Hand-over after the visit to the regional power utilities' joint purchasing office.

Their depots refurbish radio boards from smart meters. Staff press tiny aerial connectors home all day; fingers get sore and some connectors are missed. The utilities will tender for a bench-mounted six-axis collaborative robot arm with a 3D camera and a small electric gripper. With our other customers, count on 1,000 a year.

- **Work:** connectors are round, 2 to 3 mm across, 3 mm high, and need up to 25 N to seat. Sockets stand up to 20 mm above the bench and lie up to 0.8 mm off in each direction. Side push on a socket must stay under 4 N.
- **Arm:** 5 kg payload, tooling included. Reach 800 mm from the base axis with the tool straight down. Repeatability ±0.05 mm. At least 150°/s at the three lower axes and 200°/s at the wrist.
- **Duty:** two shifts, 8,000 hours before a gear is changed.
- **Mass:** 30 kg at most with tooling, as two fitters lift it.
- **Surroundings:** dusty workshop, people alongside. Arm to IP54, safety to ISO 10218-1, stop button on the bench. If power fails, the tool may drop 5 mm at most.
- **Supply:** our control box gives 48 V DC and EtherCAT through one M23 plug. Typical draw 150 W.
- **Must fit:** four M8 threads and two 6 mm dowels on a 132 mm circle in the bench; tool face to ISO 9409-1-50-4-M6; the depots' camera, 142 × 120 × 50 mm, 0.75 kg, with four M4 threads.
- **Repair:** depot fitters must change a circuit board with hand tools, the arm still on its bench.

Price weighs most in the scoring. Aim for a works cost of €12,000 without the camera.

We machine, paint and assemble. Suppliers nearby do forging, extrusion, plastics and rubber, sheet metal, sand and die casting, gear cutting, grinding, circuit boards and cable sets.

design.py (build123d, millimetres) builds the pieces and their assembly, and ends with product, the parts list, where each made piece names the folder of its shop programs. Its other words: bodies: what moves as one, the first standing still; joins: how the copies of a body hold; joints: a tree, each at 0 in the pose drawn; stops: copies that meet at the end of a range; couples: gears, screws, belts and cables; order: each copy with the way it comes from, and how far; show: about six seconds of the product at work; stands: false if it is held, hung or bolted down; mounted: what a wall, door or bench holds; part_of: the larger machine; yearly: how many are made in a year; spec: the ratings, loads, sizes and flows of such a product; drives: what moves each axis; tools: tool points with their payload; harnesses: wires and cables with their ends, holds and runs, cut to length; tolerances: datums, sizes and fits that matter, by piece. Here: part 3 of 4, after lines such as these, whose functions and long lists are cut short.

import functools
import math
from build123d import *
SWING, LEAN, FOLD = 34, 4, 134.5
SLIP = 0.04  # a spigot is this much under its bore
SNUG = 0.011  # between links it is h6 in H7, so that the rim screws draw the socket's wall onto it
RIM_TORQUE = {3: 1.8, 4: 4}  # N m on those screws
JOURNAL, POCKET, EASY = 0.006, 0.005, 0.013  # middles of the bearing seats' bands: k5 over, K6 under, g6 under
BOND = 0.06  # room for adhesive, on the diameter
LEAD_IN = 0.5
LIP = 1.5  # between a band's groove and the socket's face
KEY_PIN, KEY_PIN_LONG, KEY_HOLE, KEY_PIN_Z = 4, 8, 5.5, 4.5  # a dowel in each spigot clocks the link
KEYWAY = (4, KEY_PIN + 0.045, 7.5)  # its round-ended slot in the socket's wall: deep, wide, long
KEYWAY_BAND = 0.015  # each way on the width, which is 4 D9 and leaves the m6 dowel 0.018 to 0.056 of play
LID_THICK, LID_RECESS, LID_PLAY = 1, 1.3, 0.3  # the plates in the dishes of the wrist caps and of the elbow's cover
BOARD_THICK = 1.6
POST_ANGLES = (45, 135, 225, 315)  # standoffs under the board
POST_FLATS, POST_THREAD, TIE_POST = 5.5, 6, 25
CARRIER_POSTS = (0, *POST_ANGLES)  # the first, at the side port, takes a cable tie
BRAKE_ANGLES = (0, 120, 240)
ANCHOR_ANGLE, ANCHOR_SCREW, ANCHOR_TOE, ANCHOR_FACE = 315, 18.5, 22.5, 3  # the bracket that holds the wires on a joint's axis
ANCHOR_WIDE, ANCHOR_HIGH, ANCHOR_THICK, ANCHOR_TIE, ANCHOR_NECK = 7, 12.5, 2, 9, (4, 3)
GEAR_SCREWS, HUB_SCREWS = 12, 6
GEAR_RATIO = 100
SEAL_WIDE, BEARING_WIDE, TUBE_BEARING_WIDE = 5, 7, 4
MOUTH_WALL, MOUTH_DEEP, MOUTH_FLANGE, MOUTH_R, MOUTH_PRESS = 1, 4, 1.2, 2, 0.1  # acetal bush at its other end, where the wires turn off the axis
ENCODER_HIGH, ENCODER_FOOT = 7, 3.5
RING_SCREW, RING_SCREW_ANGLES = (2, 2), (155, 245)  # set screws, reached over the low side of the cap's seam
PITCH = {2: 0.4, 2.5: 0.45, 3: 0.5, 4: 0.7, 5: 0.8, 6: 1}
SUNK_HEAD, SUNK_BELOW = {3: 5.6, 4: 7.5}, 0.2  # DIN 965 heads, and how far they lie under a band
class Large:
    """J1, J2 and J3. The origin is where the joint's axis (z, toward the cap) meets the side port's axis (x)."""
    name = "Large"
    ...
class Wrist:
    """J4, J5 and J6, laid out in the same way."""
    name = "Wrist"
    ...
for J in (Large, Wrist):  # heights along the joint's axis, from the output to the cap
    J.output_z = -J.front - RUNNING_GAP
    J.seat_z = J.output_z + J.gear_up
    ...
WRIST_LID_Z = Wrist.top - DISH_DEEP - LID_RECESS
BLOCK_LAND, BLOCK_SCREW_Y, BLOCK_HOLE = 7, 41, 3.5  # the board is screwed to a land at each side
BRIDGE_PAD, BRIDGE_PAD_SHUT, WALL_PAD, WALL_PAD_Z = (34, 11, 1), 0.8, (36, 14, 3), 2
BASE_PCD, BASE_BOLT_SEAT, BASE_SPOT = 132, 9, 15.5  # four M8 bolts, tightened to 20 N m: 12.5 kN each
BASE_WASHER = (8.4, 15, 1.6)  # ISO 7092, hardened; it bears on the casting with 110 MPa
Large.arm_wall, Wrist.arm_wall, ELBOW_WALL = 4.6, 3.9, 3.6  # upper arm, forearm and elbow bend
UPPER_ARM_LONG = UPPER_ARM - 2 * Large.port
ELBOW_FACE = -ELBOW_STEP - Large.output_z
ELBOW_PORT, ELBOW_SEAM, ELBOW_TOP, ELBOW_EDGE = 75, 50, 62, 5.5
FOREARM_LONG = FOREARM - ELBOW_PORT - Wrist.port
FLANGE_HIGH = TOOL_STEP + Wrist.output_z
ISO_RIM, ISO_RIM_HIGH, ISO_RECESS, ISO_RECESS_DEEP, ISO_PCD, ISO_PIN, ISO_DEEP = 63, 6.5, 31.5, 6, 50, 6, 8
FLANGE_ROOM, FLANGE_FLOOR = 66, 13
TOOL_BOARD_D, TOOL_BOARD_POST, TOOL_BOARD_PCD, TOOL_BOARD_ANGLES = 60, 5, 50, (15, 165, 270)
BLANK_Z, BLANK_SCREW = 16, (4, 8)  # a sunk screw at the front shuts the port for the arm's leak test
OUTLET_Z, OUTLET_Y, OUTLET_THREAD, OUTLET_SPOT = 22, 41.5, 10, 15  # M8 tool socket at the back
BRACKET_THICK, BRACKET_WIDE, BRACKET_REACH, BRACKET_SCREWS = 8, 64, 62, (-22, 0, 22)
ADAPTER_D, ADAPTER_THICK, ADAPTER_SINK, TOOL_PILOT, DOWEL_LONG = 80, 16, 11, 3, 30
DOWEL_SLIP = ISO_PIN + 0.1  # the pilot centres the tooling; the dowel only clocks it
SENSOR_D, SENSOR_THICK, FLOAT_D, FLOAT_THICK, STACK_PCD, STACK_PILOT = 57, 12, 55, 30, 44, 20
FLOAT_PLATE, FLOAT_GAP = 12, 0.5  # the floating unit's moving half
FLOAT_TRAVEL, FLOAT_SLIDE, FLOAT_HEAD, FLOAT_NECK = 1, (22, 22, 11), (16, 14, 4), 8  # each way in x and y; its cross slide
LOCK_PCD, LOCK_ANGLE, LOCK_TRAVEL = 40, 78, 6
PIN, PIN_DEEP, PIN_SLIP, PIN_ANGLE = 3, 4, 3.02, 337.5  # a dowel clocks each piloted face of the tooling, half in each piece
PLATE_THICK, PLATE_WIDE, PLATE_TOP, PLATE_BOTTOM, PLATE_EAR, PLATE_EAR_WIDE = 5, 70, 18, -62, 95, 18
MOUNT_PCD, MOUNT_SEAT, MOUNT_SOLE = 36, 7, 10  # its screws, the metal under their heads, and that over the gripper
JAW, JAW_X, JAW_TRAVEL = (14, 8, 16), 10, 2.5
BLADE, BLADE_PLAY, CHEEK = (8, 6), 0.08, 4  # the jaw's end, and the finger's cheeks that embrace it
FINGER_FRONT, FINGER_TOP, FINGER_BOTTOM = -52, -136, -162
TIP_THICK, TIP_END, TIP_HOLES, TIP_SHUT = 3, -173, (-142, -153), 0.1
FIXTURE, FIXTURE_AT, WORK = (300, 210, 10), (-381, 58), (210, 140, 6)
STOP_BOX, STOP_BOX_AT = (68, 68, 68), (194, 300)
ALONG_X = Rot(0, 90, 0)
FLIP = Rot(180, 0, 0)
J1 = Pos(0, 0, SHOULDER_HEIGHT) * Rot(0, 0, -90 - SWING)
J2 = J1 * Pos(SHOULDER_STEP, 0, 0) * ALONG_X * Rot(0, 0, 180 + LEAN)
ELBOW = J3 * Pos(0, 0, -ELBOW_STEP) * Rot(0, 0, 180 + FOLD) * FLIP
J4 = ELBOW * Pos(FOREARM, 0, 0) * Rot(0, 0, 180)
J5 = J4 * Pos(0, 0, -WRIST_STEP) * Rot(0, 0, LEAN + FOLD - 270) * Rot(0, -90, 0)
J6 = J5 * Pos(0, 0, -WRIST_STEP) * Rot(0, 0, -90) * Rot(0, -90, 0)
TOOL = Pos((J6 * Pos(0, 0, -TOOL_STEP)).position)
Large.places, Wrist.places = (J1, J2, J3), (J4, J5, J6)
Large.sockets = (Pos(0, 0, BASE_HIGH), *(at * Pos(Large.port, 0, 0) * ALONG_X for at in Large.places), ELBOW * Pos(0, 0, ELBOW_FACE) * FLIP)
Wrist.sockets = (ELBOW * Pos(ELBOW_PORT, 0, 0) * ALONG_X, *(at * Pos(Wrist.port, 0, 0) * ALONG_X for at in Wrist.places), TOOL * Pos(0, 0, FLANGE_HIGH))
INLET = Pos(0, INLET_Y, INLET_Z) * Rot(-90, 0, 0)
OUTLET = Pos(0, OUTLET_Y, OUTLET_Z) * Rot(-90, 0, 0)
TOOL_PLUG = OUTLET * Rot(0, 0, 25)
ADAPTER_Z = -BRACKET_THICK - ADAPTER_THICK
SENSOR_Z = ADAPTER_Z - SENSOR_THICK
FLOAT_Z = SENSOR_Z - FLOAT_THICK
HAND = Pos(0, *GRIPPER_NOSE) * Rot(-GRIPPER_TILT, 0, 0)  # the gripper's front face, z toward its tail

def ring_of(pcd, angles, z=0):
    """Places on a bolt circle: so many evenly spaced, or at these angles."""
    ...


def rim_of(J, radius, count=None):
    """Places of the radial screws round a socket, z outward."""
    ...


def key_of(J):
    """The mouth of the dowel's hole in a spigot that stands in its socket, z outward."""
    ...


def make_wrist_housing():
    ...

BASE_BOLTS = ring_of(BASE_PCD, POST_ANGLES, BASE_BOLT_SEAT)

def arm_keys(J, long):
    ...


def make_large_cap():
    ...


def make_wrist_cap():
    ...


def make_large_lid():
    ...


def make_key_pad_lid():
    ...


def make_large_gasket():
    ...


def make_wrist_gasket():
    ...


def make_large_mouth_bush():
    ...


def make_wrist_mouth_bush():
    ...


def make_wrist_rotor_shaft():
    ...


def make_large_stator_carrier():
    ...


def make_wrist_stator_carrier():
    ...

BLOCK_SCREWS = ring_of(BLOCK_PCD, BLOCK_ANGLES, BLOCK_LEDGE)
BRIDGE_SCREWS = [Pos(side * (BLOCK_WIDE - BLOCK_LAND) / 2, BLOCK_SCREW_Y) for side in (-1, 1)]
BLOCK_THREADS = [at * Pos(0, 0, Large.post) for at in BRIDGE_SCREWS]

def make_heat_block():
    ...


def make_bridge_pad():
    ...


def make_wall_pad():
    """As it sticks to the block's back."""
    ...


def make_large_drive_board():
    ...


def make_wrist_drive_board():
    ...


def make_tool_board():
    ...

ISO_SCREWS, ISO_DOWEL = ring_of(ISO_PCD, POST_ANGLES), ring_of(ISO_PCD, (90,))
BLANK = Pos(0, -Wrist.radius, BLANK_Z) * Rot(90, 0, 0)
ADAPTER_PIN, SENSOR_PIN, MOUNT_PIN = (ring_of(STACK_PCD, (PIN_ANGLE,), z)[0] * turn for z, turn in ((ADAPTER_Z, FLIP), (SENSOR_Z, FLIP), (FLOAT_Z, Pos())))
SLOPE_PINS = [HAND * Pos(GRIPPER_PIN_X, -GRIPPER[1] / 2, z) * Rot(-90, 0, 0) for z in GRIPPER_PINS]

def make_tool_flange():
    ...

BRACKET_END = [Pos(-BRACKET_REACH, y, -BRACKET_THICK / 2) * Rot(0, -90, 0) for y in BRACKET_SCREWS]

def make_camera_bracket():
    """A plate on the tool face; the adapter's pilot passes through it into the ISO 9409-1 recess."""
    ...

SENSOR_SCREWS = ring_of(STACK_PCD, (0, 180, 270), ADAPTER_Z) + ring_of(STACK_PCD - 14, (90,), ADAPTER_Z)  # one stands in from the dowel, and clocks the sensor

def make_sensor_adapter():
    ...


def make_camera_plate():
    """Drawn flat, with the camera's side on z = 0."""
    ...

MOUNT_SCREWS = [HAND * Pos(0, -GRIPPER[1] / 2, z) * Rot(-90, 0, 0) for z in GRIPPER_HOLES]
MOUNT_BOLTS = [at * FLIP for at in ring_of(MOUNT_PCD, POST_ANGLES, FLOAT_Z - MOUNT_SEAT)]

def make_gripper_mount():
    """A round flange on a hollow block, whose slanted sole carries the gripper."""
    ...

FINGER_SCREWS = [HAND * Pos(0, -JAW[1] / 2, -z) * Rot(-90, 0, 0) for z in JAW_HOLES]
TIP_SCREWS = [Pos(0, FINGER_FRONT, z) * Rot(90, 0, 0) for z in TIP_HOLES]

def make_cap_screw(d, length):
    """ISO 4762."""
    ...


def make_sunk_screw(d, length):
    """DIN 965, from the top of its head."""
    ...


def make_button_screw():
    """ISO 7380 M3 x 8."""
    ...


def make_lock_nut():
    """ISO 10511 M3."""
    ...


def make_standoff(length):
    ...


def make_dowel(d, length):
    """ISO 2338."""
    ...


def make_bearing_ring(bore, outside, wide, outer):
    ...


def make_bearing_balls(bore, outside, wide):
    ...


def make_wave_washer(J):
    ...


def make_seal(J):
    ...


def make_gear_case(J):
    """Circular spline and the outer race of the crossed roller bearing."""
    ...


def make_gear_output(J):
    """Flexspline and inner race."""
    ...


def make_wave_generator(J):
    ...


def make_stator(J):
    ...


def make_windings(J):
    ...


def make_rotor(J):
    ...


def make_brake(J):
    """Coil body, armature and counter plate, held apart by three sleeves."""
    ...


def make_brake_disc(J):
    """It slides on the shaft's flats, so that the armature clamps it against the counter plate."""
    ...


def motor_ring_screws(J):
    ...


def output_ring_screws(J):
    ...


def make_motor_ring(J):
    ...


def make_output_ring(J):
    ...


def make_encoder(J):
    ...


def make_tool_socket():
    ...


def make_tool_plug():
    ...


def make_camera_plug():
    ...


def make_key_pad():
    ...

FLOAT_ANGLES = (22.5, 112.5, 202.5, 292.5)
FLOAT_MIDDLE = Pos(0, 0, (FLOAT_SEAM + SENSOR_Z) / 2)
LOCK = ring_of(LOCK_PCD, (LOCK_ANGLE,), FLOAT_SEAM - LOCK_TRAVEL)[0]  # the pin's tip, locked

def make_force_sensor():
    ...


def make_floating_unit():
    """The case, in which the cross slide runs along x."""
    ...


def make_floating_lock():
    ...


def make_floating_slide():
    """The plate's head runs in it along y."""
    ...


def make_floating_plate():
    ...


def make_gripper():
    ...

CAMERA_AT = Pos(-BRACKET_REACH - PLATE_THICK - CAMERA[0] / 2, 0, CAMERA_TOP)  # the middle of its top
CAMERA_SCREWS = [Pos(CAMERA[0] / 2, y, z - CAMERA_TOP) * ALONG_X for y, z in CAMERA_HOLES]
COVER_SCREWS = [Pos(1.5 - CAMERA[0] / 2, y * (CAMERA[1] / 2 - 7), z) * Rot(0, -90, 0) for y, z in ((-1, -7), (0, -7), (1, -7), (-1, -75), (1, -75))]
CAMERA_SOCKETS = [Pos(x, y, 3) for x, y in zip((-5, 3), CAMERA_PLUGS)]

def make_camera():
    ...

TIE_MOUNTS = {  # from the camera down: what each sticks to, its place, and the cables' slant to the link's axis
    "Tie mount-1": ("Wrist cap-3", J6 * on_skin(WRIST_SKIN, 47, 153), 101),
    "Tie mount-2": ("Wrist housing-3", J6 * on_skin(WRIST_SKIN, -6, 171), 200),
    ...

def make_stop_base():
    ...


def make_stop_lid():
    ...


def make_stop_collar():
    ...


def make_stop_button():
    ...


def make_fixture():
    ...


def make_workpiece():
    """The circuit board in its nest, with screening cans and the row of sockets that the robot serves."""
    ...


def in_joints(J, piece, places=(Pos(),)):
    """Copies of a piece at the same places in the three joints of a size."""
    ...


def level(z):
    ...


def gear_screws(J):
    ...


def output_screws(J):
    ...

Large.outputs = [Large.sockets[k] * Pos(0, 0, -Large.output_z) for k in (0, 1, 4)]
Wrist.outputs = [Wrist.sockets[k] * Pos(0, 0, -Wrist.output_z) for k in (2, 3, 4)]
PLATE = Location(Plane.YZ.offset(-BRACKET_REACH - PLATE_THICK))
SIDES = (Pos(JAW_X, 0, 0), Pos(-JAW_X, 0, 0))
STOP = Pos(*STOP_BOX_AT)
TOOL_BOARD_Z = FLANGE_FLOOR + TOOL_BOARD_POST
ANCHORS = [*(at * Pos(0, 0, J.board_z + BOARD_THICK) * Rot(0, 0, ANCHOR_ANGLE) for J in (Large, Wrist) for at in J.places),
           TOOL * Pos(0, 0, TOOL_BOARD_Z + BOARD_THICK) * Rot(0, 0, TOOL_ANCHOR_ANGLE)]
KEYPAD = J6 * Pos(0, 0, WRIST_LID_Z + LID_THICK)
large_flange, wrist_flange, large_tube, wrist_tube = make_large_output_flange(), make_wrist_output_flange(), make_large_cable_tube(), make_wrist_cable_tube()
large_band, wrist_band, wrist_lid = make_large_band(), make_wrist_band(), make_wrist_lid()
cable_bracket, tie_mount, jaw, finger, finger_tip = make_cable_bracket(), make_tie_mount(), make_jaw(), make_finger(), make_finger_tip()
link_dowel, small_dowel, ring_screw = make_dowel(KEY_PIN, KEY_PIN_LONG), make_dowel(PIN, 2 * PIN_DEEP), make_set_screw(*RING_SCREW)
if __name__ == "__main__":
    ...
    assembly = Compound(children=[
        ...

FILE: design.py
        *in_joints(Large, make_windings(Large), level(Large.stack_z)),  # Large windings
        *in_joints(Large, make_large_stator_carrier()),  # Large stator carrier
        *in_joints(Large, make_bearing_ring(*Large.bearing, BEARING_WIDE, False), level(Large.floor_z)),  # Large rotor bearing inner ring
        *in_joints(Large, make_bearing_ring(*Large.bearing, BEARING_WIDE, True), level(Large.floor_z)),  # Large rotor bearing outer ring
        *in_joints(Large, make_bearing_balls(*Large.bearing, BEARING_WIDE), level(Large.floor_z)),  # Large rotor bearing balls
        *in_joints(Large, make_wave_washer(Large), level(Large.back_z)),  # Large wave washer
        *in_joints(Large, make_bearing_ring(*Large.tube_bearing, TUBE_BEARING_WIDE, False), level(Large.tube_bearing_z)),  # Large tube bearing inner ring
        *in_joints(Large, make_bearing_ring(*Large.tube_bearing, TUBE_BEARING_WIDE, True), level(Large.tube_bearing_z)),  # Large tube bearing outer ring
        *in_joints(Large, make_bearing_balls(*Large.tube_bearing, TUBE_BEARING_WIDE), level(Large.tube_bearing_z)),  # Large tube bearing balls
        *in_joints(Large, make_seal(Large), level(LEAD_IN - Large.front)),  # Large seal
        *[at * large_flange for at in Large.outputs],  # Large output flange
        *[at * large_tube for at in Large.outputs],  # Large cable tube
        *[at * Pos(0, 0, Large.output_z - Large.socket) * make_large_mouth_bush() for at in Large.outputs],  # Large mouth bush
        *[output * at * make_cap_screw(*Large.output_screw) for output in Large.outputs for at in output_screws(Large)],  # Large output screw
        *in_joints(Large, make_brake(Large)),  # Large brake
        *in_joints(Large, make_brake_disc(Large)),  # Large brake disc
        *in_joints(Large, make_motor_ring(Large)),  # Large motor encoder ring
        *in_joints(Large, make_output_ring(Large)),  # Large output encoder ring
        *in_joints(Large, ring_screw, motor_ring_screws(Large)),  # Large motor ring screw
        *in_joints(Large, ring_screw, output_ring_screws(Large)),  # Large output ring screw
        *in_joints(Large, make_encoder(Large)),  # Large encoder reader
        *in_joints(Large, make_cap_screw(*Large.brake_screw), ring_of(Large.brake_pcd, BRAKE_ANGLES, Large.encoder_z + ENCODER_FOOT)),  # Large brake screw
        *in_joints(Large, make_standoff(Large.post), ring_of(Large.post_pcd, POST_ANGLES, Large.back_z)),  # Large board standoff
        *in_joints(Large, make_standoff(TIE_POST), ring_of(Large.post_pcd, CARRIER_POSTS[:1], Large.back_z)),  # Large tie post
        *in_joints(Large, make_large_drive_board(), level(Large.board_z)),  # Large drive board
        *in_joints(Large, make_heat_block(), level(Large.back_z)),  # Heat block
        *in_joints(Large, make_bridge_pad(), level(Large.back_z)),  # Bridge thermal pad
        *in_joints(Large, make_wall_pad(), level(Large.back_z)),  # Wall thermal pad
        *in_joints(Large, make_cap_screw(3, 30), [at * Pos(0, 0, Large.back_z) for at in BLOCK_SCREWS]),  # Heat block screw
        *in_joints(Large, make_cap_screw(3, 8), [at * Pos(0, 0, Large.board_z + BOARD_THICK) for at in BRIDGE_SCREWS]),  # Bridge screw
        *in_joints(Large, make_cap_screw(3, 6), ring_of(Large.post_pcd, POST_ANGLES, Large.board_z + BOARD_THICK)),  # Large board screw
        *in_joints(Large, make_large_gasket()),  # Large gasket
        *in_joints(Large, make_large_cap()),  # Large cap
        *[socket * at * make_sunk_screw(*Large.rim_screw) for socket, count in zip(Large.sockets, Large.rims) for at in rim_of(Large, Large.band_seat - SUNK_BELOW, count)],  # Large rim screw
        *[socket * key_of(Large) * Pos(0, 0, -KEY_HOLE) * link_dowel for socket in Large.sockets],  # Large link dowel
        *[socket * Pos(0, 0, -LIP) * large_band for socket in Large.sockets],  # Large band
        ELBOW * Pos(0, 0, ELBOW_TOP - LID_RECESS) * make_large_lid(),  # Large lid-1
        *in_joints(Wrist, make_wrist_housing()),  # Wrist housing
        *in_joints(Wrist, make_gear_case(Wrist)),  # Wrist reducer case
        *[at * make_gear_output(Wrist) for at in Wrist.outputs],  # Wrist reducer output
        *in_joints(Wrist, make_wave_generator(Wrist)),  # Wrist wave generator
        *in_joints(Wrist, make_cap_screw(*Wrist.gear_screw), gear_screws(Wrist)),  # Wrist reducer screw
        *in_joints(Wrist, make_wrist_rotor_shaft()),  # Wrist rotor shaft
        *in_joints(Wrist, make_cap_screw(*Wrist.hub_screw), ring_of(Wrist.input_pcd, HUB_SCREWS, Wrist.hub_z)),  # Wrist hub screw
        *in_joints(Wrist, make_rotor(Wrist), level(Wrist.stack_z)),  # Wrist rotor
        *in_joints(Wrist, make_stator(Wrist), level(Wrist.stack_z)),  # Wrist stator
        *in_joints(Wrist, make_windings(Wrist), level(Wrist.stack_z)),  # Wrist windings
        *in_joints(Wrist, make_wrist_stator_carrier()),  # Wrist stator carrier
        *in_joints(Wrist, make_bearing_ring(*Wrist.bearing, BEARING_WIDE, False), level(Wrist.floor_z)),  # Wrist rotor bearing inner ring
        *in_joints(Wrist, make_bearing_ring(*Wrist.bearing, BEARING_WIDE, True), level(Wrist.floor_z)),  # Wrist rotor bearing outer ring
        *in_joints(Wrist, make_bearing_balls(*Wrist.bearing, BEARING_WIDE), level(Wrist.floor_z)),  # Wrist rotor bearing balls
        *in_joints(Wrist, make_wave_washer(Wrist), level(Wrist.back_z)),  # Wrist wave washer
        *in_joints(Wrist, make_bearing_ring(*Wrist.tube_bearing, TUBE_BEARING_WIDE, False), level(Wrist.tube_bearing_z)),  # Wrist tube bearing inner ring
        *in_joints(Wrist, make_bearing_ring(*Wrist.tube_bearing, TUBE_BEARING_WIDE, True), level(Wrist.tube_bearing_z)),  # Wrist tube bearing outer ring
        *in_joints(Wrist, make_bearing_balls(*Wrist.tube_bearing, TUBE_BEARING_WIDE), level(Wrist.tube_bearing_z)),  # Wrist tube bearing balls
        *in_joints(Wrist, make_seal(Wrist), level(LEAD_IN - Wrist.front)),  # Wrist seal
        *[at * wrist_flange for at in Wrist.outputs],  # Wrist output flange
        *[at * wrist_tube for at in Wrist.outputs],  # Wrist cable tube
        *[at * Pos(0, 0, Wrist.output_z - Wrist.socket) * make_wrist_mouth_bush() for at in Wrist.outputs],  # Wrist mouth bush
        *[output * at * make_cap_screw(*Wrist.output_screw) for output in Wrist.outputs for at in output_screws(Wrist)],  # Wrist output screw
        *in_joints(Wrist, make_brake(Wrist)),  # Wrist brake
        *in_joints(Wrist, make_brake_disc(Wrist)),  # Wrist brake disc
        *in_joints(Wrist, make_motor_ring(Wrist)),  # Wrist motor encoder ring
        *in_joints(Wrist, make_output_ring(Wrist)),  # Wrist output encoder ring
        *in_joints(Wrist, ring_screw, motor_ring_screws(Wrist)),  # Wrist motor ring screw
        *in_joints(Wrist, ring_screw, output_ring_screws(Wrist)),  # Wrist output ring screw
        *in_joints(Wrist, make_encoder(Wrist)),  # Wrist encoder reader
        *in_joints(Wrist, make_cap_screw(*Wrist.brake_screw), ring_of(Wrist.brake_pcd, BRAKE_ANGLES, Wrist.encoder_z + ENCODER_FOOT)),  # Wrist brake screw
        *in_joints(Wrist, make_standoff(Wrist.post), ring_of(Wrist.post_pcd, POST_ANGLES, Wrist.back_z)),  # Wrist board standoff
        *in_joints(Wrist, make_standoff(TIE_POST), ring_of(Wrist.post_pcd, CARRIER_POSTS[:1], Wrist.back_z)),  # Wrist tie post
        *in_joints(Wrist, make_wrist_drive_board(), level(Wrist.board_z)),  # Wrist drive board
        *in_joints(Wrist, make_cap_screw(3, 6), ring_of(Wrist.post_pcd, POST_ANGLES, Wrist.board_z + BOARD_THICK)),  # Wrist board screw
        *in_joints(Wrist, make_wrist_gasket()),  # Wrist gasket
        *in_joints(Wrist, make_wrist_cap()),  # Wrist cap
        *[socket * at * make_sunk_screw(*Wrist.rim_screw) for socket, count in zip(Wrist.sockets, Wrist.rims) for at in rim_of(Wrist, Wrist.band_seat - SUNK_BELOW, count)],  # Wrist rim screw
        *[socket * key_of(Wrist) * Pos(0, 0, -KEY_HOLE) * link_dowel for socket in Wrist.sockets],  # Wrist link dowel
        *[socket * Pos(0, 0, -LIP) * wrist_band for socket in Wrist.sockets],  # Wrist band
        *in_joints(Wrist, wrist_lid, level(WRIST_LID_Z))[:2],  # Wrist lid
        J6 * Pos(0, 0, WRIST_LID_Z) * make_key_pad_lid(),  # Key pad lid-1
        KEYPAD * make_key_pad(),  # Key pad-1
        *[at * cable_bracket for at in ANCHORS],  # Cable bracket
        *[at * Pos(ANCHOR_SCREW, 0, -BOARD_THICK) * FLIP * make_button_screw() for at in ANCHORS],  # Cable bracket screw
        *[at * Pos(ANCHOR_SCREW, 0, ANCHOR_THICK) * make_lock_nut() for at in ANCHORS],  # Cable bracket nut
        TOOL * make_tool_flange(),  # Tool flange-1
        TOOL * BLANK * Pos(0, 0, -SUNK_BELOW) * make_sunk_screw(*BLANK_SCREW),  # Blanking screw-1
        *[TOOL * at * make_standoff(TOOL_BOARD_POST) for at in ring_of(TOOL_BOARD_PCD, TOOL_BOARD_ANGLES, FLANGE_FLOOR)],  # Tool board standoff
        TOOL * Pos(0, 0, TOOL_BOARD_Z) * make_tool_board(),  # Tool board-1
        *[TOOL * at * make_cap_screw(3, 5) for at in ring_of(TOOL_BOARD_PCD, TOOL_BOARD_ANGLES, TOOL_BOARD_Z + BOARD_THICK)],  # Tool board screw
        TOOL * OUTLET * make_tool_socket(),  # Tool socket-1
        TOOL * TOOL_PLUG * make_tool_plug(),  # Tool plug-1
        TOOL * ISO_DOWEL[0] * Pos(0, 0, ISO_DEEP - DOWEL_LONG) * make_dowel(ISO_PIN, DOWEL_LONG),  # Tool dowel-1
        TOOL * make_camera_bracket(),  # Camera bracket-1
        TOOL * make_sensor_adapter(),  # Sensor adapter-1
        *[TOOL * at * Pos(0, 0, ADAPTER_Z + ADAPTER_SINK) * FLIP * make_cap_screw(6, 20) for at in ISO_SCREWS],  # Adapter screw
        TOOL * PLATE * make_camera_plate(),  # Camera plate-1
        *[TOOL * at * Pos(0, 0, PLATE_THICK - SUNK_BELOW) * make_sunk_screw(4, 12) for at in BRACKET_END],  # Camera plate screw
        TOOL * CAMERA_AT * make_camera(),  # Camera-1
        *[TOOL * CAMERA_AT * at * make_cap_screw(4, 16) for at in COVER_SCREWS],  # Camera cover screw
        *[TOOL * CAMERA_AT * at * Pos(0, 0, PLATE_THICK) * make_cap_screw(4, 16) for at in CAMERA_SCREWS],  # Camera screw
        TOOL * CAMERA_AT * CAMERA_SOCKETS[0] * make_camera_plug(),  # Camera data plug-1
        TOOL * CAMERA_AT * CAMERA_SOCKETS[1] * make_camera_plug(),  # Camera supply plug-1
        TOOL * make_force_sensor(),  # Force sensor-1
        *[TOOL * at * Pos(0, 0, 4.5 - SENSOR_THICK) * FLIP * make_cap_screw(4, 16) for at in SENSOR_SCREWS],  # Sensor screw
        TOOL * make_floating_unit(),  # Floating unit-1
        TOOL * make_floating_slide(),  # Floating slide-1
        TOOL * make_floating_plate(),  # Floating plate-1
        TOOL * LOCK * make_floating_lock(),  # Floating lock-1
        *[TOOL * at * FLIP * make_cap_screw(4, 16) for at in ring_of(STACK_PCD, FLOAT_ANGLES, SENSOR_Z - 9)],  # Floating unit screw
        TOOL * make_gripper_mount(),  # Gripper mount-1
        *[TOOL * at * make_cap_screw(4, 16) for at in MOUNT_BOLTS],  # Mount screw

        *[TOOL * at * Pos(0, 0, -PIN_DEEP) * small_dowel for at in (ADAPTER_PIN, SENSOR_PIN, MOUNT_PIN)],  # Clocking dowel
        *[TOOL * at * Pos(0, 0, -PIN_DEEP) * small_dowel for at in SLOPE_PINS],  # Gripper dowel
        TOOL * HAND * make_gripper(),  # Gripper-1
        *[TOOL * at * Pos(0, 0, 17) * make_cap_screw(4, 25) for at in MOUNT_SCREWS],  # Gripper screw
        *[TOOL * side * HAND * jaw for side in SIDES],  # Gripper jaw
        *[TOOL * side * finger for side in SIDES],  # Finger
        *[TOOL * side * at * Pos(0, 0, BLADE[1]) * make_cap_screw(3, 12) for side in SIDES for at in FINGER_SCREWS],  # Finger screw
        *[TOOL * side * Pos(0, FINGER_FRONT - TIP_THICK / 2, 0) * Rot(90, turn, 0) * finger_tip for side, turn in zip(SIDES, (0, 180))],  # Finger tip
        *[TOOL * side * at * Pos(0, 0, TIP_THICK) * make_cap_screw(3, 8) for side in SIDES for at in TIP_SCREWS],  # Tip screw
        STOP * make_stop_base(),  # Stop box base-1
        STOP * make_stop_lid(),  # Stop box lid-1
        STOP * Pos(0, 0, STOP_BOX[2]) * make_stop_collar(),  # Stop box collar-1
        STOP * Pos(0, 0, STOP_BOX[2]) * make_stop_button(),  # Stop button-1
        Pos(*FIXTURE_AT) * make_fixture(),  # Fixture-1
        Pos(*FIXTURE_AT, FIXTURE[2]) * make_workpiece(),  # Workpiece-1
    ])


# ---------------------------------------------------------------- pieces
GREY, WHITE, BLUE = "#b4bcc8 paint", "white paint", "#16399e rubber"
JOINTS = [(J, k) for J in (Large, Wrist) for k in range(3)]
LINKS = ("base", "shoulder", "upper arm", "forearm", "wrist 1", "wrist 2", "flange")
IN_A_JOINT = {"reducer screw": GEAR_SCREWS, "output screw": GEAR_SCREWS, "hub screw": HUB_SCREWS, "brake screw": len(BRAKE_ANGLES), "output ring screw": len(RING_SCREW_ANGLES),
              **dict.fromkeys(("board standoff", "board screw"), len(POST_ANGLES))}


def point(frame, x=0, y=0, z=0):
    return [round(v, 4) for v in (frame * Pos(x, y, z)).position]


def way(frame, x=0, y=0, z=1):
    return [round(v, 7) for v in ((frame * Pos(x, y, z)).position - frame.position).normalized()]


def copies(name, count, group=0):
    return [f"{name}-{group * count + k + 1}" for k in range(count)]


def of_joint(J, k, *names):
    return [copy for name in names for copy in copies(f"{J.name} {name}", IN_A_JOINT.get(name, 1), k)]


def made(name, material, finish):
    return {name: {"folder": name.lower().replace(" ", "_"), "material": material, "finish": finish}}


def bought(name, material, finish, grams, **more):
    return {"bought": name, "material": material, "finish": finish, "grams": grams, **more}


def tapped(places, d, deep, male=False, pitch=None):
    return [{"male": male, "d": d, "pitch": pitch or PITCH[d], "from": point(at), "to": point(at, z=-deep)} for at in places]


def cap_screw(d, length):
    """Locked with thread locker; beside ABS, which that would crack, with a nylon patch."""
    return {"bought": f"ISO4762 M{d}x{length}", "finish": "blackened steel"}


def sunk_screw(d, length):
    head = (SUNK_HEAD[d] - d) / 2
    return bought(f"countersunk socket screw DIN 965 M{d}x{length} 10.9, thread lock", "steel", "zinc steel", round(0.006 * d * d * length, 1), threads=tapped(level(-head), d, length - head, True))


def rim_screw(d, length):
    screw = sunk_screw(d, length)
    return screw | {"bought": f"{screw['bought']}, six-lobe, tightened to {RIM_TORQUE[d]} N m"}


def standoff(length):
    return bought(f"male-female hexagon standoff M3 x {length} + 6, 5.5 across flats, brass", "brass", "brass", round(0.22 * length, 1),
                  threads=tapped(level(0), 3, POST_THREAD, True) + tapped(level(length), 3, min(POST_THREAD, length - 1)))


# Units, and the grams of their parts. Gears, brakes, encoders and the 18 mm stack are made to order: flanges, bolt circles and lengths suit
# these housings, and ratings and masses are estimated from the stock series
Large.gear_unit = "strain wave reducer, high-torque hollow unit 25 with crossed roller bearing, 100 to 1, 87 N m, bore 29, flange 107", (1330, 420, 205)
Wrist.gear_unit = "strain wave reducer, short light hollow unit 17 with crossed roller bearing, 100 to 1, 16 N m, bore 19, flange 77", (385, 180, 95)
Large.motor_unit = "frameless torque motor 85 x 18, bore 51, 1.9 N m", (280, 120, 155)  # the copper in the slots counts with the stator
Wrist.motor_unit = "frameless torque motor 60 x 10, bore 33, 0.5 N m", (68, 70, 54)
Large.brake_unit = "spring-applied brake 3 N m, 48 V 7 W, hollow type, bore 30, 66 x 20", (300, 25)
Wrist.brake_unit = "spring-applied brake 0.6 N m, 48 V 5 W, thin hollow type, bore 20, 48 x 15", (110, 12)
Large.encoder_unit = "dual magnetic ring encoder 66, bore 25, absolute 19 bit, 5 V, RS-485", (20, 24, 14)
Wrist.encoder_unit = "dual magnetic ring encoder 48, bore 15, absolute 19 bit, 5 V, RS-485", (12, 13, 7)
Large.bearing_unit, Large.tube_unit = ("thin section bearing 30 x 42 x 7, radial, C3, 2.9 kN", (10.2, 12, 2.8)), ("thin section ball bearing 6705, 25 x 32 x 4", (2.8, 3.2, 0.7))
Wrist.bearing_unit, Wrist.tube_unit = ("thin section bearing 20 x 32 x 7, radial, C3, 2.3 kN", (7.1, 9, 2)), ("thin section ball bearing 6702, 15 x 21 x 4", (1.5, 1.8, 0.4))
Large.wave_unit = "wave spring washer for bearing 6004, 41.6 x 35 x 0.5, 75 N", (1.6,)
Wrist.wave_unit = "wave spring washer for bearing 6201, 31.6 x 26.4 x 0.4, 50 N", (0.7,)
Large.paint, Large.cap_colour, Wrist.paint, Wrist.cap_colour = GREY, "white plastic", WHITE, "#b4bcc8 plastic"


def joint_pieces(J):
    def part(unit, k, material, finish, **more):
        return bought(unit[0], material, finish, unit[1][k], **more)

    pieces = {
        "reducer case": part(J.gear_unit, 0, "alloy steel", "grey steel"),
        "reducer output": part(J.gear_unit, 1, "bearing steel", "bright steel", threads=tapped(ring_of(J.output_pcd, GEAR_SCREWS, J.output_z), J.output_screw[0], -2.5 * J.output_screw[0])),
        "wave generator": part(J.gear_unit, 2, "alloy steel", "bright steel", threads=tapped(ring_of(J.input_pcd, HUB_SCREWS, J.input_z), J.hub_screw[0], 5.3)),
        "stator": part(J.motor_unit, 0, "laminated silicon steel", "steel"),
        "windings": part(J.motor_unit, 1, "copper, potted", "copper"),
        "rotor": part(J.motor_unit, 2, "steel ring with neodymium magnets", "nickel"),
        "brake": part(J.brake_unit, 0, "steel", "zinc steel"),
        "brake disc": part(J.brake_unit, 1, "steel hub, disc with linings", "black linings"),
        "encoder reader": part(J.encoder_unit, 0, "aluminium case, glass-epoxy board", "green"),
        "motor encoder ring": part(J.encoder_unit, 1, "steel", "blackened steel", threads=tapped(motor_ring_screws(J), *RING_SCREW)),
        "output encoder ring": part(J.encoder_unit, 2, "steel", "blackened steel", threads=tapped(output_ring_screws(J), *RING_SCREW)),
        "rotor bearing inner ring": part(J.bearing_unit, 0, "bearing steel", "ground steel"),
        "rotor bearing outer ring": part(J.bearing_unit, 1, "bearing steel", "ground steel"),
        "rotor bearing balls": part(J.bearing_unit, 2, "steel balls in a brass cage", "brass"),
        "tube bearing balls": part(J.tube_unit, 2, "steel balls in a brass cage", "brass"),
        "tube bearing inner ring": part(J.tube_unit, 0, "bearing steel", "ground steel"),
        "tube bearing outer ring": part(J.tube_unit, 1, "bearing steel", "ground steel"),
        "wave washer": part(J.wave_unit, 0, "spring steel", "bright steel", flexible=True),
        "seal": bought(f"rotary shaft seal {J.spigot} x {J.seal} x {SEAL_WIDE}, nbr", "rubber NBR", "black rubber", J.seal // 10),
        "reducer screw": cap_screw(*J.gear_screw), "output screw": cap_screw(*J.output_screw), "hub screw": cap_screw(*J.hub_screw),
        "brake screw": cap_screw(*J.brake_screw), "board screw": cap_screw(3, 6), "rim screw": rim_screw(*J.rim_screw),
        "board standoff": standoff(J.post), "tie post": standoff(TIE_POST),
        "link dowel": {"bought": f"ISO2338 {KEY_PIN}x{KEY_PIN_LONG}"},
        **dict.fromkeys(("motor ring screw", "output ring screw"), {"bought": "ISO4026 M{}x{}".format(*RING_SCREW), "finish": "blackened steel"}),  # with thread locker
    }
    pieces = {f"{J.name} {name}": piece for name, piece in pieces.items()}
    for name, material, finish in (("housing", "aluminium A356", J.paint), ("cap", "ABS", J.cap_colour), ("lid", "ABS", J.cap_colour), ("gasket", "silicone", J.cap_colour.replace("plastic", "rubber")),
                                   ("band", "rubber NBR", BLUE), ("output flange", "aluminium 7075-T6", "hard anodised aluminium"), ("cable tube", "aluminium 6061-T6", "aluminium"),
                                   ("rotor shaft", "alloy steel 42CrMo4", "bright steel"), ("stator carrier", "aluminium 6061-T6", "aluminium"), ("drive board", "FR4", "green"),
                                   ("mouth bush", "acetal (POM)", "white plastic")):
        pieces |= made(f"{J.name} {name}", material, finish)
    return pieces


GRIPPER_UNIT = "electric parallel gripper, servo actuator with encoder, 24 V, 50 N, RS-485, 4-pin socket"
FLOAT_UNIT = "spring-centred compliance unit 55 x 30, roller cross slide, 1 mm each way in x and y, 1 N preload, 1.5 N/mm, centring lock with 24 V 20 N linear actuator, 3-pin socket"
STOP_UNIT = "emergency stop station 68 x 68 x 68, 40 mm head, 2 NC"
PIECES = {
    **made("Base", "aluminium A356", GREY), **made("Base plate", "aluminium 5052-H32", "aluminium"), **made("Upper arm", "aluminium A356", GREY),
    **made("Elbow bend", "aluminium A356", WHITE), **made("Elbow cover", "ABS", "white plastic"), **made("Forearm", "aluminium A356", WHITE),
    **made("Elbow gasket", "foam", "white foam"), **joint_pieces(Large), **joint_pieces(Wrist),
    **made("Cable bracket", "aluminium 5052-H32", "aluminium"), "Cable bracket screw": {"bought": "ISO7380 M3x8"}, "Cable bracket nut": {"bought": "ISO10511 M3"},
    **made("Key pad lid", "ABS", Wrist.cap_colour), **made("Tool flange", "aluminium 6061-T6", "anodised aluminium"), **made("Tool board", "FR4", "green"),
    **made("Camera bracket", "aluminium 6061-T6", "anodised aluminium"), **made("Camera plate", "aluminium 6061-T6", "anodised aluminium"),
    **made("Sensor adapter", "aluminium 6061-T6", "anodised aluminium"), **made("Gripper mount", "aluminium 6061-T6", WHITE),
    **made("Finger", "aluminium 6061-T6", "anodised aluminium"), **made("Finger tip", "stainless steel 304", "stainless steel"),
    "Table bolt": bought("M8 socket cap screw into the table, grade 12.9, tightened to 20 N m", "steel", "blackened steel", 15, hosted=True, threads=tapped(level(0), 8, BASE_BOLT_SEAT + BASE_WASHER[2], True, 1.25)),
    "Table washer": bought("hardened plain washer ISO 7092 M8, {} x {} x {}, 300 HV".format(*BASE_WASHER), "steel", "blackened steel", 1.5),
    **made("Heat block", "aluminium 6063-T6", "aluminium"), "Heat block screw": cap_screw(3, 30), "Bridge screw": cap_screw(3, 8),
    **{f"{name} thermal pad": bought("thermal gap pad {} x {} x {}, 5 W/mK, insulating, tacky on one side".format(*size), "silicone", "grey rubber", grams)
       for name, size, grams in (("Bridge", BRIDGE_PAD, 1.1), ("Wall", WALL_PAD, 4.5))},
    **dict.fromkeys(("Clocking dowel", "Gripper dowel"), {"bought": f"ISO2338 {PIN}x{2 * PIN_DEEP}"}), "Blanking screw": sunk_screw(*BLANK_SCREW),
    "Base plate screw": cap_screw(3, 6), "Base socket screw": cap_screw(2.5, 8), "Elbow cover screw": cap_screw(3, 8),
    "Tool board standoff": standoff(TOOL_BOARD_POST), "Tool board screw": cap_screw(3, 5), "Tool dowel": {"bought": f"ISO2338 {ISO_PIN}x{DOWEL_LONG}"}, "Adapter screw": cap_screw(6, 20),
    "Camera plate screw": sunk_screw(4, 12), "Camera screw": cap_screw(4, 16), "Sensor screw": cap_screw(4, 16), "Floating unit screw": cap_screw(4, 16),
    "Camera cover screw": cap_screw(4, 16) | {"finish": "zinc steel"}, "Mount screw": cap_screw(4, 16), "Gripper screw": cap_screw(4, 25), "Finger screw": cap_screw(3, 12), "Tip screw": cap_screw(3, 8),
    "Base socket": bought("M23 flange socket, 19 pins, 63 V 8 A a pin", "brass, nickel plated", "nickel", 45, threads=tapped(level(18), 23, 10, True, 1)),
    "Inlet bush": bought("slit strain relief bush for a 20 mm hole, 6 mm cable", "rubber NBR", "black rubber", 2),
    "Base plug": bought("M23 cable plug, 19 pins, straight, 63 V 8 A a pin", "brass, nickel plated", "nickel", 95, threads=tapped(level(18), 23, 9, False, 1)),
    "Tool socket": bought("circular connector M8 A, 8 pins, panel, front mount, 30 V, 1.5 A", "brass, nickel plated", "nickel", 6,
                          threads=tapped(level(0), OUTLET_THREAD, 9, True, 0.75) + tapped(level(3), 8, 7, False, 1)),
    "Tool plug": bought("circular cable plug M8 A, 8 pins, angled, 30 V, 1.5 A", "pa66", "black plastic", 6, threads=tapped(level(3), 8, 6.5, True, 1)),
    "Camera data plug": bought("circular cable plug M12 X, 8 pins, moulded", "pa66", "#1f6fd0 plastic", 12, threads=tapped(level(0), 12, 7, True, 1)),
    "Camera supply plug": bought("circular cable plug M12 A, 4 pins, 4 A", "brass, nickel plated", "nickel", 16, threads=tapped(level(0), 12, 7, True, 1)),
    "Cable strap": bought("cable tie 3.6 x 250 with a cable eye", "pa66", "black plastic", 2, flexible=True),
    "Wrist strap": bought("cable tie 3.6 x 300 with a cable eye, 180 N", "pa66", "white plastic", 2, flexible=True),
    "Tie mount": bought("four-way cable tie mount 16 x 16 for round faces, with acrylic foam tape", "pa66", "white plastic", 0.8),
    "Key pad": bought("membrane key pad, 5 keys on a resistor ladder, with status light, 3.3 V", "PC", "#2a2c30 plastic", 6),
    "Camera": bought("structured-light 3D camera, 24 V 24 W, Ethernet", "aluminium", "#1c1d20 paint", 750, threads=tapped(CAMERA_SCREWS, 4, 12) + tapped(COVER_SCREWS, 4, 18) + tapped(CAMERA_SOCKETS, 12, 8, False, 1)),
    "Force sensor": bought("six-axis force sensor 57 x 12, 24 V, RS-485, 4-pin socket", "aluminium", "#1450b4 paint", 85, threads=tapped(ring_of(STACK_PCD, FLOAT_ANGLES, SENSOR_Z), 4, -9)),
    "Floating unit": bought(FLOAT_UNIT, "aluminium and steel", "stainless steel", 100), "Floating slide": bought(FLOAT_UNIT, "steel", "bright steel", 30),
    "Floating lock": bought(FLOAT_UNIT, "steel", "bright steel", 3),
    "Floating plate": bought(FLOAT_UNIT, "aluminium and steel", "stainless steel", 75, threads=tapped(ring_of(MOUNT_PCD, POST_ANGLES, FLOAT_Z), 4, -FLOAT_PLATE)),
    "Gripper": bought(GRIPPER_UNIT, "aluminium", WHITE, 230), "Gripper jaw": bought(GRIPPER_UNIT, "steel", "bright steel", 18),
    "Stop box base": bought(STOP_UNIT, "abs", "#34363a plastic", 75), "Stop box lid": bought(STOP_UNIT, "abs", "#e8a410 plastic", 42),
    "Stop box collar": bought(STOP_UNIT, "pa6", "light grey plastic", 14), "Stop button": bought(STOP_UNIT, "pa6", "red plastic", 14),
    "Fixture": bought("the customer's fixture plate", "acetal (POM)", "black plastic", 880, prop=True),
    "Workpiece": bought("the customer's circuit board in its nest", "FR4", "#1fa4ea plastic", 220, prop=True),
}


# ---------------------------------------------------------------- bodies, joints and drives
def anchor(n):
    return [f"Cable bracket-{n}", f"Cable bracket screw-{n}", f"Cable bracket nut-{n}"]


def heat_block(k):
    return [f"{name}-{k + 1}" for name in ("Heat block", "Bridge thermal pad", "Wall thermal pad")]


def fixed_side(J, k):  # a bearing's balls go with its outer ring
    n, cooling = JOINTS.index((J, k)) + 1, heat_block(k) + copies("Heat block screw", 2, k) + copies("Bridge screw", 2, k) if J is Large else []
    return of_joint(J, k, "housing", "reducer case", "reducer screw", "stator", "windings", "stator carrier", "rotor bearing outer ring", "rotor bearing balls", "wave washer", "seal", "brake",
                    "encoder reader", "brake screw", "board standoff", "tie post", "drive board", "board screw", "gasket", "cap") + anchor(n) + cooling


def output_side(J, k):
    return of_joint(J, k, "reducer output", "output flange", "output screw", "cable tube", "mouth bush", "tube bearing inner ring", "output encoder ring", "output ring screw")


def rotor_side(J, k):
    return of_joint(J, k, "wave generator", "rotor shaft", "hub screw", "rotor", "rotor bearing inner ring", "tube bearing outer ring", "tube bearing balls", "brake disc", "motor encoder ring", "motor ring screw")


def rim_screws(J, k):
    return copies(f"{J.name} rim screw", sum(J.rims[:k + 1]))[-J.rims[k]:]


def rims(J, *sockets):
    return [copy for k in sockets for copy in (*rim_screws(J, k), f"{J.name} link dowel-{k + 1}", f"{J.name} band-{k + 1}")]


BODIES = {
    "base": ["Base-1", *output_side(Large, 0), *rims(Large, 0)],
    "shoulder": [*fixed_side(Large, 0), "Tie mount-6", *output_side(Large, 1), *rims(Large, 1)],
    "upper arm": ["Upper arm-1", "Tie mount-5", *fixed_side(Large, 1), *fixed_side(Large, 2), *rims(Large, 2, 3)],
    "forearm": ["Forearm-1", "Cable strap-1", "Tie mount-4", "Elbow bend-1", "Elbow gasket-1", "Elbow cover-1", *copies("Elbow cover screw", 4), "Large lid-1", *output_side(Large, 2), *rims(Large, 4),
                *rims(Wrist, 0, 1), *fixed_side(Wrist, 0), "Wrist lid-1"],
    "wrist 1": [*fixed_side(Wrist, 1), "Wrist lid-2", "Wrist strap-1", *output_side(Wrist, 0), *rims(Wrist, 2)],
    "wrist 2": [*fixed_side(Wrist, 2), "Key pad lid-1", "Key pad-1", *copies("Tie mount", 3), *output_side(Wrist, 1), *rims(Wrist, 3)],
    "flange": ["Tool flange-1", *output_side(Wrist, 2), *rims(Wrist, 4), "Tool board-1", *copies("Tool board standoff", 3), *copies("Tool board screw", 3), *anchor(7), "Tool socket-1", "Tool plug-1",
               "Tool dowel-1", "Camera bracket-1", "Sensor adapter-1", *copies("Adapter screw", 4), "Camera plate-1", *copies("Camera plate screw", 3), "Camera-1", *copies("Camera screw", 4), *copies("Camera cover screw", 5),
               "Camera data plug-1", "Camera supply plug-1", "Force sensor-1", *copies("Sensor screw", 4), "Floating unit-1", *copies("Floating unit screw", 4),
               "Blanking screw-1", *copies("Clocking dowel", 2)],
    "cross slide": ["Floating slide-1"],
    "lock pin": ["Floating lock-1"],
    "hand": ["Floating plate-1", "Gripper mount-1", *copies("Mount screw", 4), "Clocking dowel-3", "Gripper-1", *copies("Gripper screw", 2), *copies("Gripper dowel", 2)],
    **{f"J{n + 1} rotor": rotor_side(J, k) for n, (J, k) in enumerate(JOINTS)},
    **{f"jaw {k + 1}": [f"Gripper jaw-{k + 1}", f"Finger-{k + 1}", f"Finger tip-{k + 1}", *copies("Finger screw", 2, k), *copies("Tip screw", 2, k)] for k in range(2)},
}

# what stands in each socket
Large.spigots = ("Large output flange-1", "Large output flange-2", "Upper arm-1", "Upper arm-1", "Large output flange-3")
Wrist.spigots = ("Forearm-1", "Forearm-1", *copies("Wrist output flange", 3))
DOWELS = [(f"{J.name} link dowel-{k + 1}", spigot, J.sockets[k] * key_of(J)) for J in (Large, Wrist) for k, spigot in enumerate(J.spigots)]

AXES, COUPLES, DRIVES = [], [], []
# The lids' "glue" is acrylic tape, which seals the holes under them; a blade in the notch lifts the elbow's for service
JOINS = [*([f"Wrist lid-{k}", f"Wrist cap-{k}", "glue"] for k in (1, 2)),
         ["Elbow gasket-1", "Elbow bend-1", "glue"], ["Large lid-1", "Elbow cover-1", "glue"], ["Key pad lid-1", "Wrist cap-3", "glue"], ["Key pad-1", "Key pad lid-1", "glue"],
         ["Cable strap-1", "Forearm-1", "tie"], ["Wrist strap-1", "Wrist housing-2", "tie"],
         *([mount, link, "glue"] for mount, (link, _, _) in TIE_MOUNTS.items()),
         *([pad, block, "glue"] for block, *pads in map(heat_block, range(3)) for pad in pads),
         *([dowel, piece, "press"] for dowel, piece in zip(copies("Clocking dowel", 3) + copies("Gripper dowel", 2), ("Sensor adapter-1", "Force sensor-1", *["Gripper mount-1"] * 3))),
         ["Inlet bush-1", "Base-1", "press"], ["Tool dowel-1", "Tool flange-1", "press"], ["Workpiece-1", "Fixture-1", "rests"],
         *([dowel, spigot, "press"] for dowel, spigot, _ in DOWELS)]
for n, (J, k) in enumerate(JOINTS):
    name, travel, axis = f"J{n + 1}", [-160 - FOLD, 160 - FOLD] if n == 2 else [-360, 360], {"at": point(J.places[k]), "axis": way(J.places[k])}
    housed_outboard = n < 2  # J1 and J2 turn their own housings; the others turn their outputs
    AXES += [{"name": name, "type": "hinge", "on": LINKS[n], "moves": LINKS[n + 1], **axis, "range": travel},
             {"name": f"{name} rotor", "type": "hinge", "on": LINKS[n + housed_outboard], "moves": f"{name} rotor", **axis}]
    COUPLES.append({"follows": f"{name} rotor", "drive": name, "ratio": GEAR_RATIO if housed_outboard else -GEAR_RATIO, "between": of_joint(J, k, "wave generator", "reducer output"), "unit": True})
    DRIVES.append({"joint": name, "by": of_joint(J, k, "stator", "rotor"), "rated": J.rated, "peak": J.peak, "speed": J.speed, "brake": True})
    JOINS += [[*of_joint(J, k, one, other), how] for one, other, how in (
        ("stator", "stator carrier", "glue"), ("rotor", "rotor shaft", "glue"),
        ("gasket", "housing", "glue"), ("cap", "housing", "snap"), ("rotor bearing inner ring", "rotor shaft", "press"), ("tube bearing outer ring", "rotor shaft", "press"),
        ("cable tube", "output flange", "press"), ("mouth bush", "cable tube", "press"), ("seal", "housing", "press"))]
for k, inward in enumerate((-1, 1)):  # one motor in the gripper moves both jaws alike
    AXES.append({"name": f"jaw {k + 1}", "type": "slide", "on": "hand", "moves": f"jaw {k + 1}", "at": point(TOOL * SIDES[k] * HAND, z=4), "axis": [inward, 0, 0], "range": [0, JAW_TRAVEL]})
    DRIVES.append({"joint": f"jaw {k + 1}", "by": ["Gripper-1", f"Gripper jaw-{k + 1}"], "rated": 50, "peak": 50, "speed": 20})
STOPS = [{"joint": f"jaw {k}", "at": end, "between": [f"Gripper jaw-{k}", "Gripper-1"]} for k in (1, 2) for end in (0, JAW_TRAVEL)]
# The floating unit is locked on centre whenever the arm travels or the tool tilts: its springs are soft for the connector's sake, and don't carry the hand.
# The lock opens only over the socket, with the tool upright; then the socket's lead-in pushes connector and gripper aside against the springs.
AXES.append({"name": "float lock", "type": "slide", "on": "flange", "moves": "lock pin", "at": point(TOOL * LOCK, z=LOCK_TRAVEL + 2), "axis": [0, 0, 1], "range": [0, LOCK_TRAVEL]})
DRIVES.append({"joint": "float lock", "by": ["Floating unit-1", "Floating lock-1"], "rated": 20, "peak": 20, "speed": 20})
STOPS += [{"joint": "float lock", "at": end, "between": ["Floating lock-1", "Floating unit-1"]} for end in (0, LOCK_TRAVEL)]
for name, on, moves, axis, pair in (("float x", "flange", "cross slide", [1, 0, 0], ["Floating slide-1", "Floating unit-1"]), ("float y", "cross slide", "hand", [0, 1, 0], ["Floating plate-1", "Floating slide-1"])):
    AXES.append({"name": name, "type": "slide", "on": on, "moves": moves, "at": point(TOOL * FLOAT_MIDDLE), "axis": axis, "range": [-FLOAT_TRAVEL, FLOAT_TRAVEL], "holds_by": "load",
                 "after": {"float lock": LOCK_TRAVEL}})
    STOPS += [{"joint": name, "at": end, "between": pair} for end in (-FLOAT_TRAVEL, FLOAT_TRAVEL)]


# ---------------------------------------------------------------- order of assembly
def put(what, frame, travel, x=0, y=0, z=1):
    return {"put": [what] if isinstance(what, str) else what, "from": way(frame, x, y, z), "travel": travel}


def dowel_steps(piece):
    return [put(dowel, at, 10) for dowel, spigot, at in DOWELS if spigot == piece]


def anchor_steps(n):
    return [put(copy, ANCHORS[n - 1], 10, z=side) for copy, side in zip(anchor(n), (1, -1, 1))]


def joint_steps(n):
    """One joint, built and tested on the bench."""
    J, k = JOINTS[n - 1]

    def first(*names):
        return {"put": of_joint(J, k, *names)}

    def rear(*names):
        return put(names[0] if names[0][0] == "@" else of_joint(J, k, *names), J.places[k], 130)

    def front(*names):
        return rear(*names) | {"from": way(J.places[k], z=-1)}

    def clamp(name, places):
        return [put(copy, J.places[k] * at, J.radius) for copy, at in zip(of_joint(J, k, name), places)]

    padded, cooling, screwed = [], [], []
    if J is Large:  # the heat block goes down beside the wall, and is pushed out against it
        block, bridge_pad, wall_pad = heat_block(k)
        padded = [{"group": f"heat block {n}", "steps": [{"put": [block]}, put(bridge_pad, J.places[k], 10), put(wall_pad, J.places[k], 10, 0, 1, 0)]}]
        cooling = [{"put": [f"@heat block {n}"], "path": [[3 * v for v in way(J.places[k], 0, -1, 0)], [60 * v for v in way(J.places[k])]]}, put(copies("Heat block screw", 2, k), J.places[k], 60)]
        screwed = [put(copies("Bridge screw", 2, k), J.places[k], 40)]
    return [*padded,
            {"group": f"shaft {n}", "steps": [first("rotor shaft"), front("tube bearing inner ring", "tube bearing balls", "tube bearing outer ring")]},
            {"group": f"gear {n}", "steps": [first("reducer case", "reducer output", "wave generator"), rear(f"@shaft {n}"), rear("hub screw"), rear("rotor"),
                                            rear("rotor bearing inner ring", "rotor bearing balls", "rotor bearing outer ring")]},
            {"group": f"stator {n}", "steps": [first("stator carrier"), front("stator", "windings"), front("wave washer")]},
            {"group": f"output {n}", "steps": [first("output flange"), front("cable tube"), front("mouth bush"), *dowel_steps(*of_joint(J, k, "output flange"))]},
            {"group": f"board {n}", "steps": [first("drive board"), *anchor_steps(n)]},
            {"group": f"joint {n}", "steps": [first("housing"), front(f"@gear {n}"), rear(f"@stator {n}"), front("reducer screw"), front("seal"), front(f"@output {n}"), front("output screw"),
                                             *cooling, rear("board standoff", "tie post"), rear("brake", "brake disc"), rear("motor encoder ring"), *clamp("motor ring screw", motor_ring_screws(J)),
                                             rear("output encoder ring"), *clamp("output ring screw", output_ring_screws(J)), rear("encoder reader"), rear("brake screw"),
                                             rear(f"@board {n}"), rear("board screw"), *screwed]}]


def rim_steps(J, k):
    """The radial screws of a socket, crosswise, and the band that is stretched over them."""
    screws = list(zip(rim_screws(J, k), rim_of(J, J.band_seat, J.rims[k])))
    crosswise = [screw for pair in zip(screws, screws[J.rims[k] // 2:]) for screw in pair]
    return [*(put(name, J.sockets[k] * at, 20) for name, at in crosswise), {"put": [f"{J.name} band-{k + 1}"], "in_place": "opened"}]  # a closed ring, parked on its link beforehand


ORDER = [
    *(step for n in range(1, 7) for step in joint_steps(n)),
    *({"group": name.lower(), "steps": [{"put": [f"{name}-1"]}, *dowel_steps(f"{name}-1")]} for name in ("Upper arm", "Forearm")),
    {"group": "tool board", "steps": [{"put": ["Tool board-1"]}, *anchor_steps(7)]},
    {"group": "tool flange", "steps": [{"put": ["Tool flange-1"]}, put(copies("Tool board standoff", 3), TOOL, 40), put("@tool board", TOOL, 40),
                                       put(copies("Tool board screw", 3), TOOL, 40), put("Tool socket-1", OUTLET, 15), put("Blanking screw-1", BLANK, 15)]},
    {"group": "mount", "steps": [{"put": ["Gripper mount-1"]}, put("Clocking dowel-3", MOUNT_PIN, 10), put(copies("Gripper dowel", 2), SLOPE_PINS[0], 10)]},
    {"group": "gripper", "steps": [{"put": ["Gripper-1", *copies("Gripper jaw", 2)]}, put(copies("Finger", 2), HAND, 30, 0, -1, 0), put(copies("Finger screw", 4), HAND, 20, 0, 1, 0),
                                   put(copies("Finger tip", 2), TOOL, 10, 0, -1, 0), put(copies("Tip screw", 4), TOOL, 15, 0, -1, 0)]},
    {"group": "camera", "steps": [{"put": ["Camera bracket-1"]}, put("Camera plate-1", PLATE, 10, z=-1), put(copies("Camera plate screw", 3), PLATE, 20, z=-1),
                                  put("Camera-1", PLATE, 10, z=-1), put(copies("Camera screw", 4), PLATE, 20), put(copies("Camera cover screw", 5), PLATE, 20, z=-1)]},
    {"put": ["Base-1"]}, put("Inlet bush-1", INLET, 30), put("Base socket-1", INLET, 20), put(copies("Base socket screw", 4), INLET, 30),
    put("@joint 1", J1, 20), *rim_steps(Large, 0), put("Base plate-1", FLIP, 10), put(copies("Base plate screw", 4), FLIP, 15),
    *({"put": [name], "path": [[0, 0, 27], [100 * v for v in way(at, 1, 0, 0)]]} for piece in ("Table washer", "Table bolt") for name, at in zip(copies(piece, 4), BASE_BOLTS)),
    put("@joint 2", J2, 20), *rim_steps(Large, 1),
    put("@upper arm", Large.sockets[2], 20), *rim_steps(Large, 2),
    put("@joint 3", Large.sockets[2], 20), *rim_steps(Large, 3),
    put("Elbow bend-1", ELBOW, 20), *rim_steps(Large, 4),
    put("@forearm", Wrist.sockets[0], 20), *rim_steps(Wrist, 0),
    put("@joint 4", Wrist.sockets[0], 20), *rim_steps(Wrist, 1),
    put("@joint 5", J4, 20, z=-1), *rim_steps(Wrist, 2),
    put("@joint 6", J5, 20, z=-1), *rim_steps(Wrist, 3),
    put("@tool flange", J6, 20, z=-1), *rim_steps(Wrist, 4),
    *(put(of_joint(J, k, name), J.places[k], 90) for J, k in JOINTS for name in ("gasket", "cap")),
    *(put(name, at, 10) for name, at in zip([*copies("Wrist lid", 2), "Key pad lid-1"], Wrist.places)),
    put("Key pad-1", J6, 10), put("Elbow gasket-1", ELBOW, 10), put("Elbow cover-1", ELBOW, 20), put(copies("Elbow cover screw", 4), ELBOW, 25), put("Large lid-1", ELBOW, 10),
    *(put(what, FLIP, 35) for what in ("Tool dowel-1", "@camera", "Sensor adapter-1", copies("Adapter screw", 4), "Clocking dowel-1", "Force sensor-1", copies("Sensor screw", 4), "Clocking dowel-2",
                                      ["Floating unit-1", "Floating slide-1", "Floating plate-1", "Floating lock-1"], copies("Floating unit screw", 4), "@mount", copies("Mount screw", 4))),
    put("@gripper", HAND, 10, 0, 1, 0), put(copies("Gripper screw", 2), HAND, 40, 0, 1, 0),
    {"put": ["Cable strap-1"], "in_place": "tied"}, {"put": ["Wrist strap-1"], "in_place": "tied"}, *(put(mount, at, 10) for mount, (_, at, _) in TIE_MOUNTS.items()),
    put("Tool plug-1", OUTLET, 10), put(["Camera data plug-1", "Camera supply plug-1"], TOOL, 10), put("Base plug-1", INLET, 15),
    put(["Stop box base-1", "Stop box lid-1", "Stop box collar-1", "Stop button-1"], STOP, 10),
    put("Fixture-1", Pos(), 300, 0, -1, 0), {"put": ["Workpiece-1"], "path": [[0, 0, WORK[2] + 1], [0, -300, 0]]},
]


def fit(frame, z, d, size, **more):
    return {"at": point(frame, z=z), "d": round(d, 3), "size": size, **more}


def seat(frame, radius, z, band):
    """A plane face, between its holes."""
    return {"at": point(frame * Rot(0, 0, 105), radius, 0, z), "place": band}


def socket_fits(J, at):
    deep, wide, _ = KEYWAY
    slot = [fit(at * Pos(J.spigot / 2 + deep - wide / 2, 0, 0), -KEY_PIN_Z, wide, [-KEYWAY_BAND, KEYWAY_BAND]),
            *({"at": point(at, J.spigot / 2 + 1, side * wide / 2, -KEY_PIN_Z), "place": KEYWAY_BAND} for side in (-1, 1))]
    return [fit(at, 1.5 - J.socket, J.spigot, "H7", position=0.05), seat(at, J.spigot / 2 + 3, 0, 0.04), seat(at, J.spigot / 2 - 1, -J.socket, 0.04), *slot]


def key_fit(at, d=KEY_PIN):
    return fit(at, -2, d, "H7", position=0.05)


def drawing(*features, datums=None):
    return {"general": "ISO 2768-mK", **({"datums": datums} if datums else {}), "features": list(features)}


def joint_drawings(J):
    flange = Pos(0, 0, J.output_z)
    collar = seat(flange, J.tube / 2 + 0.6, 2 - J.socket, 0.03)  # with the tube's end it sets the height of the output's encoder ring
    drawings = {
        "housing": drawing(fit(Pos(), J.seat_z + 3, J.gear_body, "H7", ra=1.6), fit(Pos(), J.seal_z - 2, J.seal, "H8"), seat(Pos(), J.radius - 1, -J.front, 0.05),
                           seat(Pos(), J.gear_pcd / 2, J.web_z, 0.05), *socket_fits(J, Pos(J.port, 0, 0) * ALONG_X),
                           datums=[point(Rot(0, 0, 15), J.gear_pcd / 2, 0, J.seat_z), [J.gear_body / 2, 0, J.seat_z + 3]]),
        "output flange": drawing(fit(flange, -5, J.tube, "JS7", ra=0.8), fit(flange, 3, J.spigot - SNUG, "js6", ra=0.8), fit(flange, 1, J.output_d, "H7"),
                                 seat(flange, J.output_pcd / 2, 0, 0.03), seat(flange, J.spigot / 2 - 4, -J.socket, 0.03), collar, key_fit(flange * key_of(J))),
        "cable tube": drawing(fit(flange, -5, J.tube + J.press, "js7", ra=0.8), fit(Pos(), J.tube_bearing_z + 2, J.tube_bearing[0] - EASY, "js7", ra=0.8),
                              fit(Pos(), J.track_z, J.tube_tail, "js8"), fit(flange, 2 - J.socket, J.tube_bore + 2 * MOUTH_WALL, "H8"),
                              collar, seat(Pos(), (J.tube_bore + J.tube_tail) / 4, J.tube_end_z, 0.05)),
        "stator carrier": drawing(fit(Pos(), J.floor_z + 3, J.bearing[1], "H7", ra=0.8), fit(Pos(), J.web_z + 3, J.gear_body, "H7"), fit(Pos(), J.stack_z + 3, J.stator + BOND, "H8"),
                                  seat(Pos(), J.gear_pcd / 2, J.web_z, 0.05), seat(Pos(), J.brake_pcd / 2, J.back_z, 0.05)),
        "rotor shaft": drawing(fit(Pos(), J.floor_z + 3, J.bearing[0] + JOURNAL, "js5", ra=0.4), fit(Pos(), J.tube_bearing_z + 2, J.tube_bearing[1] - POCKET, "JS6", ra=0.8),
                               fit(Pos(), J.input_z - 1, J.input_d, "H7"), fit(Pos(), J.stack_z + 3, J.rotor_bore - BOND, "js8"), fit(Pos(), J.back_z + 3, J.brake_seat, "js7"),
                               seat(Pos(), J.input_d / 2 - 0.5, J.input_z, 0.05), seat(Pos(), J.brake_seat / 2 - 1, J.shaft_end_z, 0.05)),
    }
    return {f"{J.name} {name}": sheet for name, sheet in drawings.items()}


TOLERANCES = {
    **joint_drawings(Large), **joint_drawings(Wrist),
    "Base": drawing(*socket_fits(Large, Large.sockets[0])),
    "Elbow bend": drawing(*socket_fits(Large, Pos(0, 0, ELBOW_FACE) * FLIP), *socket_fits(Wrist, Pos(ELBOW_PORT, 0, 0) * ALONG_X)),
    **{name: drawing(*(fit(Pos(), z, J.spigot - SNUG, "js6") for z in (-2, long + 2)), *map(key_fit, arm_keys(J, long)))
       for name, J, long in (("Upper arm", Large, UPPER_ARM_LONG), ("Forearm", Wrist, FOREARM_LONG))},
    "Tool flange": drawing(fit(ISO_DOWEL[0], ISO_DEEP / 2, ISO_PIN, "H7", position=0.05), fit(Pos(), 3, ISO_RECESS, "H7"), fit(Pos(), 3, ISO_RIM, "h8"),
                           *socket_fits(Wrist, Pos(0, 0, FLANGE_HIGH)), datums=[[ISO_PCD / 2, 0, 0], [ISO_RECESS / 2, 0, 3]]),
    "Sensor adapter": drawing(fit(ISO_DOWEL[0], ADAPTER_Z / 2, DOWEL_SLIP, "H7", position=0.05), fit(Pos(), 0, ISO_RECESS - SLIP, "js7"), fit(Pos(), ADAPTER_Z + 2, STACK_PILOT, "H7"),
                              key_fit(ADAPTER_PIN, PIN), datums=[[ISO_PCD / 2, 0, -BRACKET_THICK], [(ISO_RECESS - SLIP) / 2, 0, 3 - BRACKET_THICK]]),
    "Gripper mount": drawing(fit(Pos(), FLOAT_Z - 2, STACK_PILOT, "H7"), *(key_fit(at, PIN) for at in (MOUNT_PIN, *SLOPE_PINS)),
                             datums=[[STACK_PCD / 2, 0, FLOAT_Z], [STACK_PILOT / 2, 0, FLOAT_Z - 2]]),
    "Heat block": drawing(*({"at": point(at, y=4), "place": 0.03} for at in BLOCK_THREADS), {"at": [0, BLOCK_SCREW_Y, Large.post - BRIDGE_PAD_SHUT], "place": 0.03}, datums=[[0, BLOCK_SCREW_Y, 0]]),
}
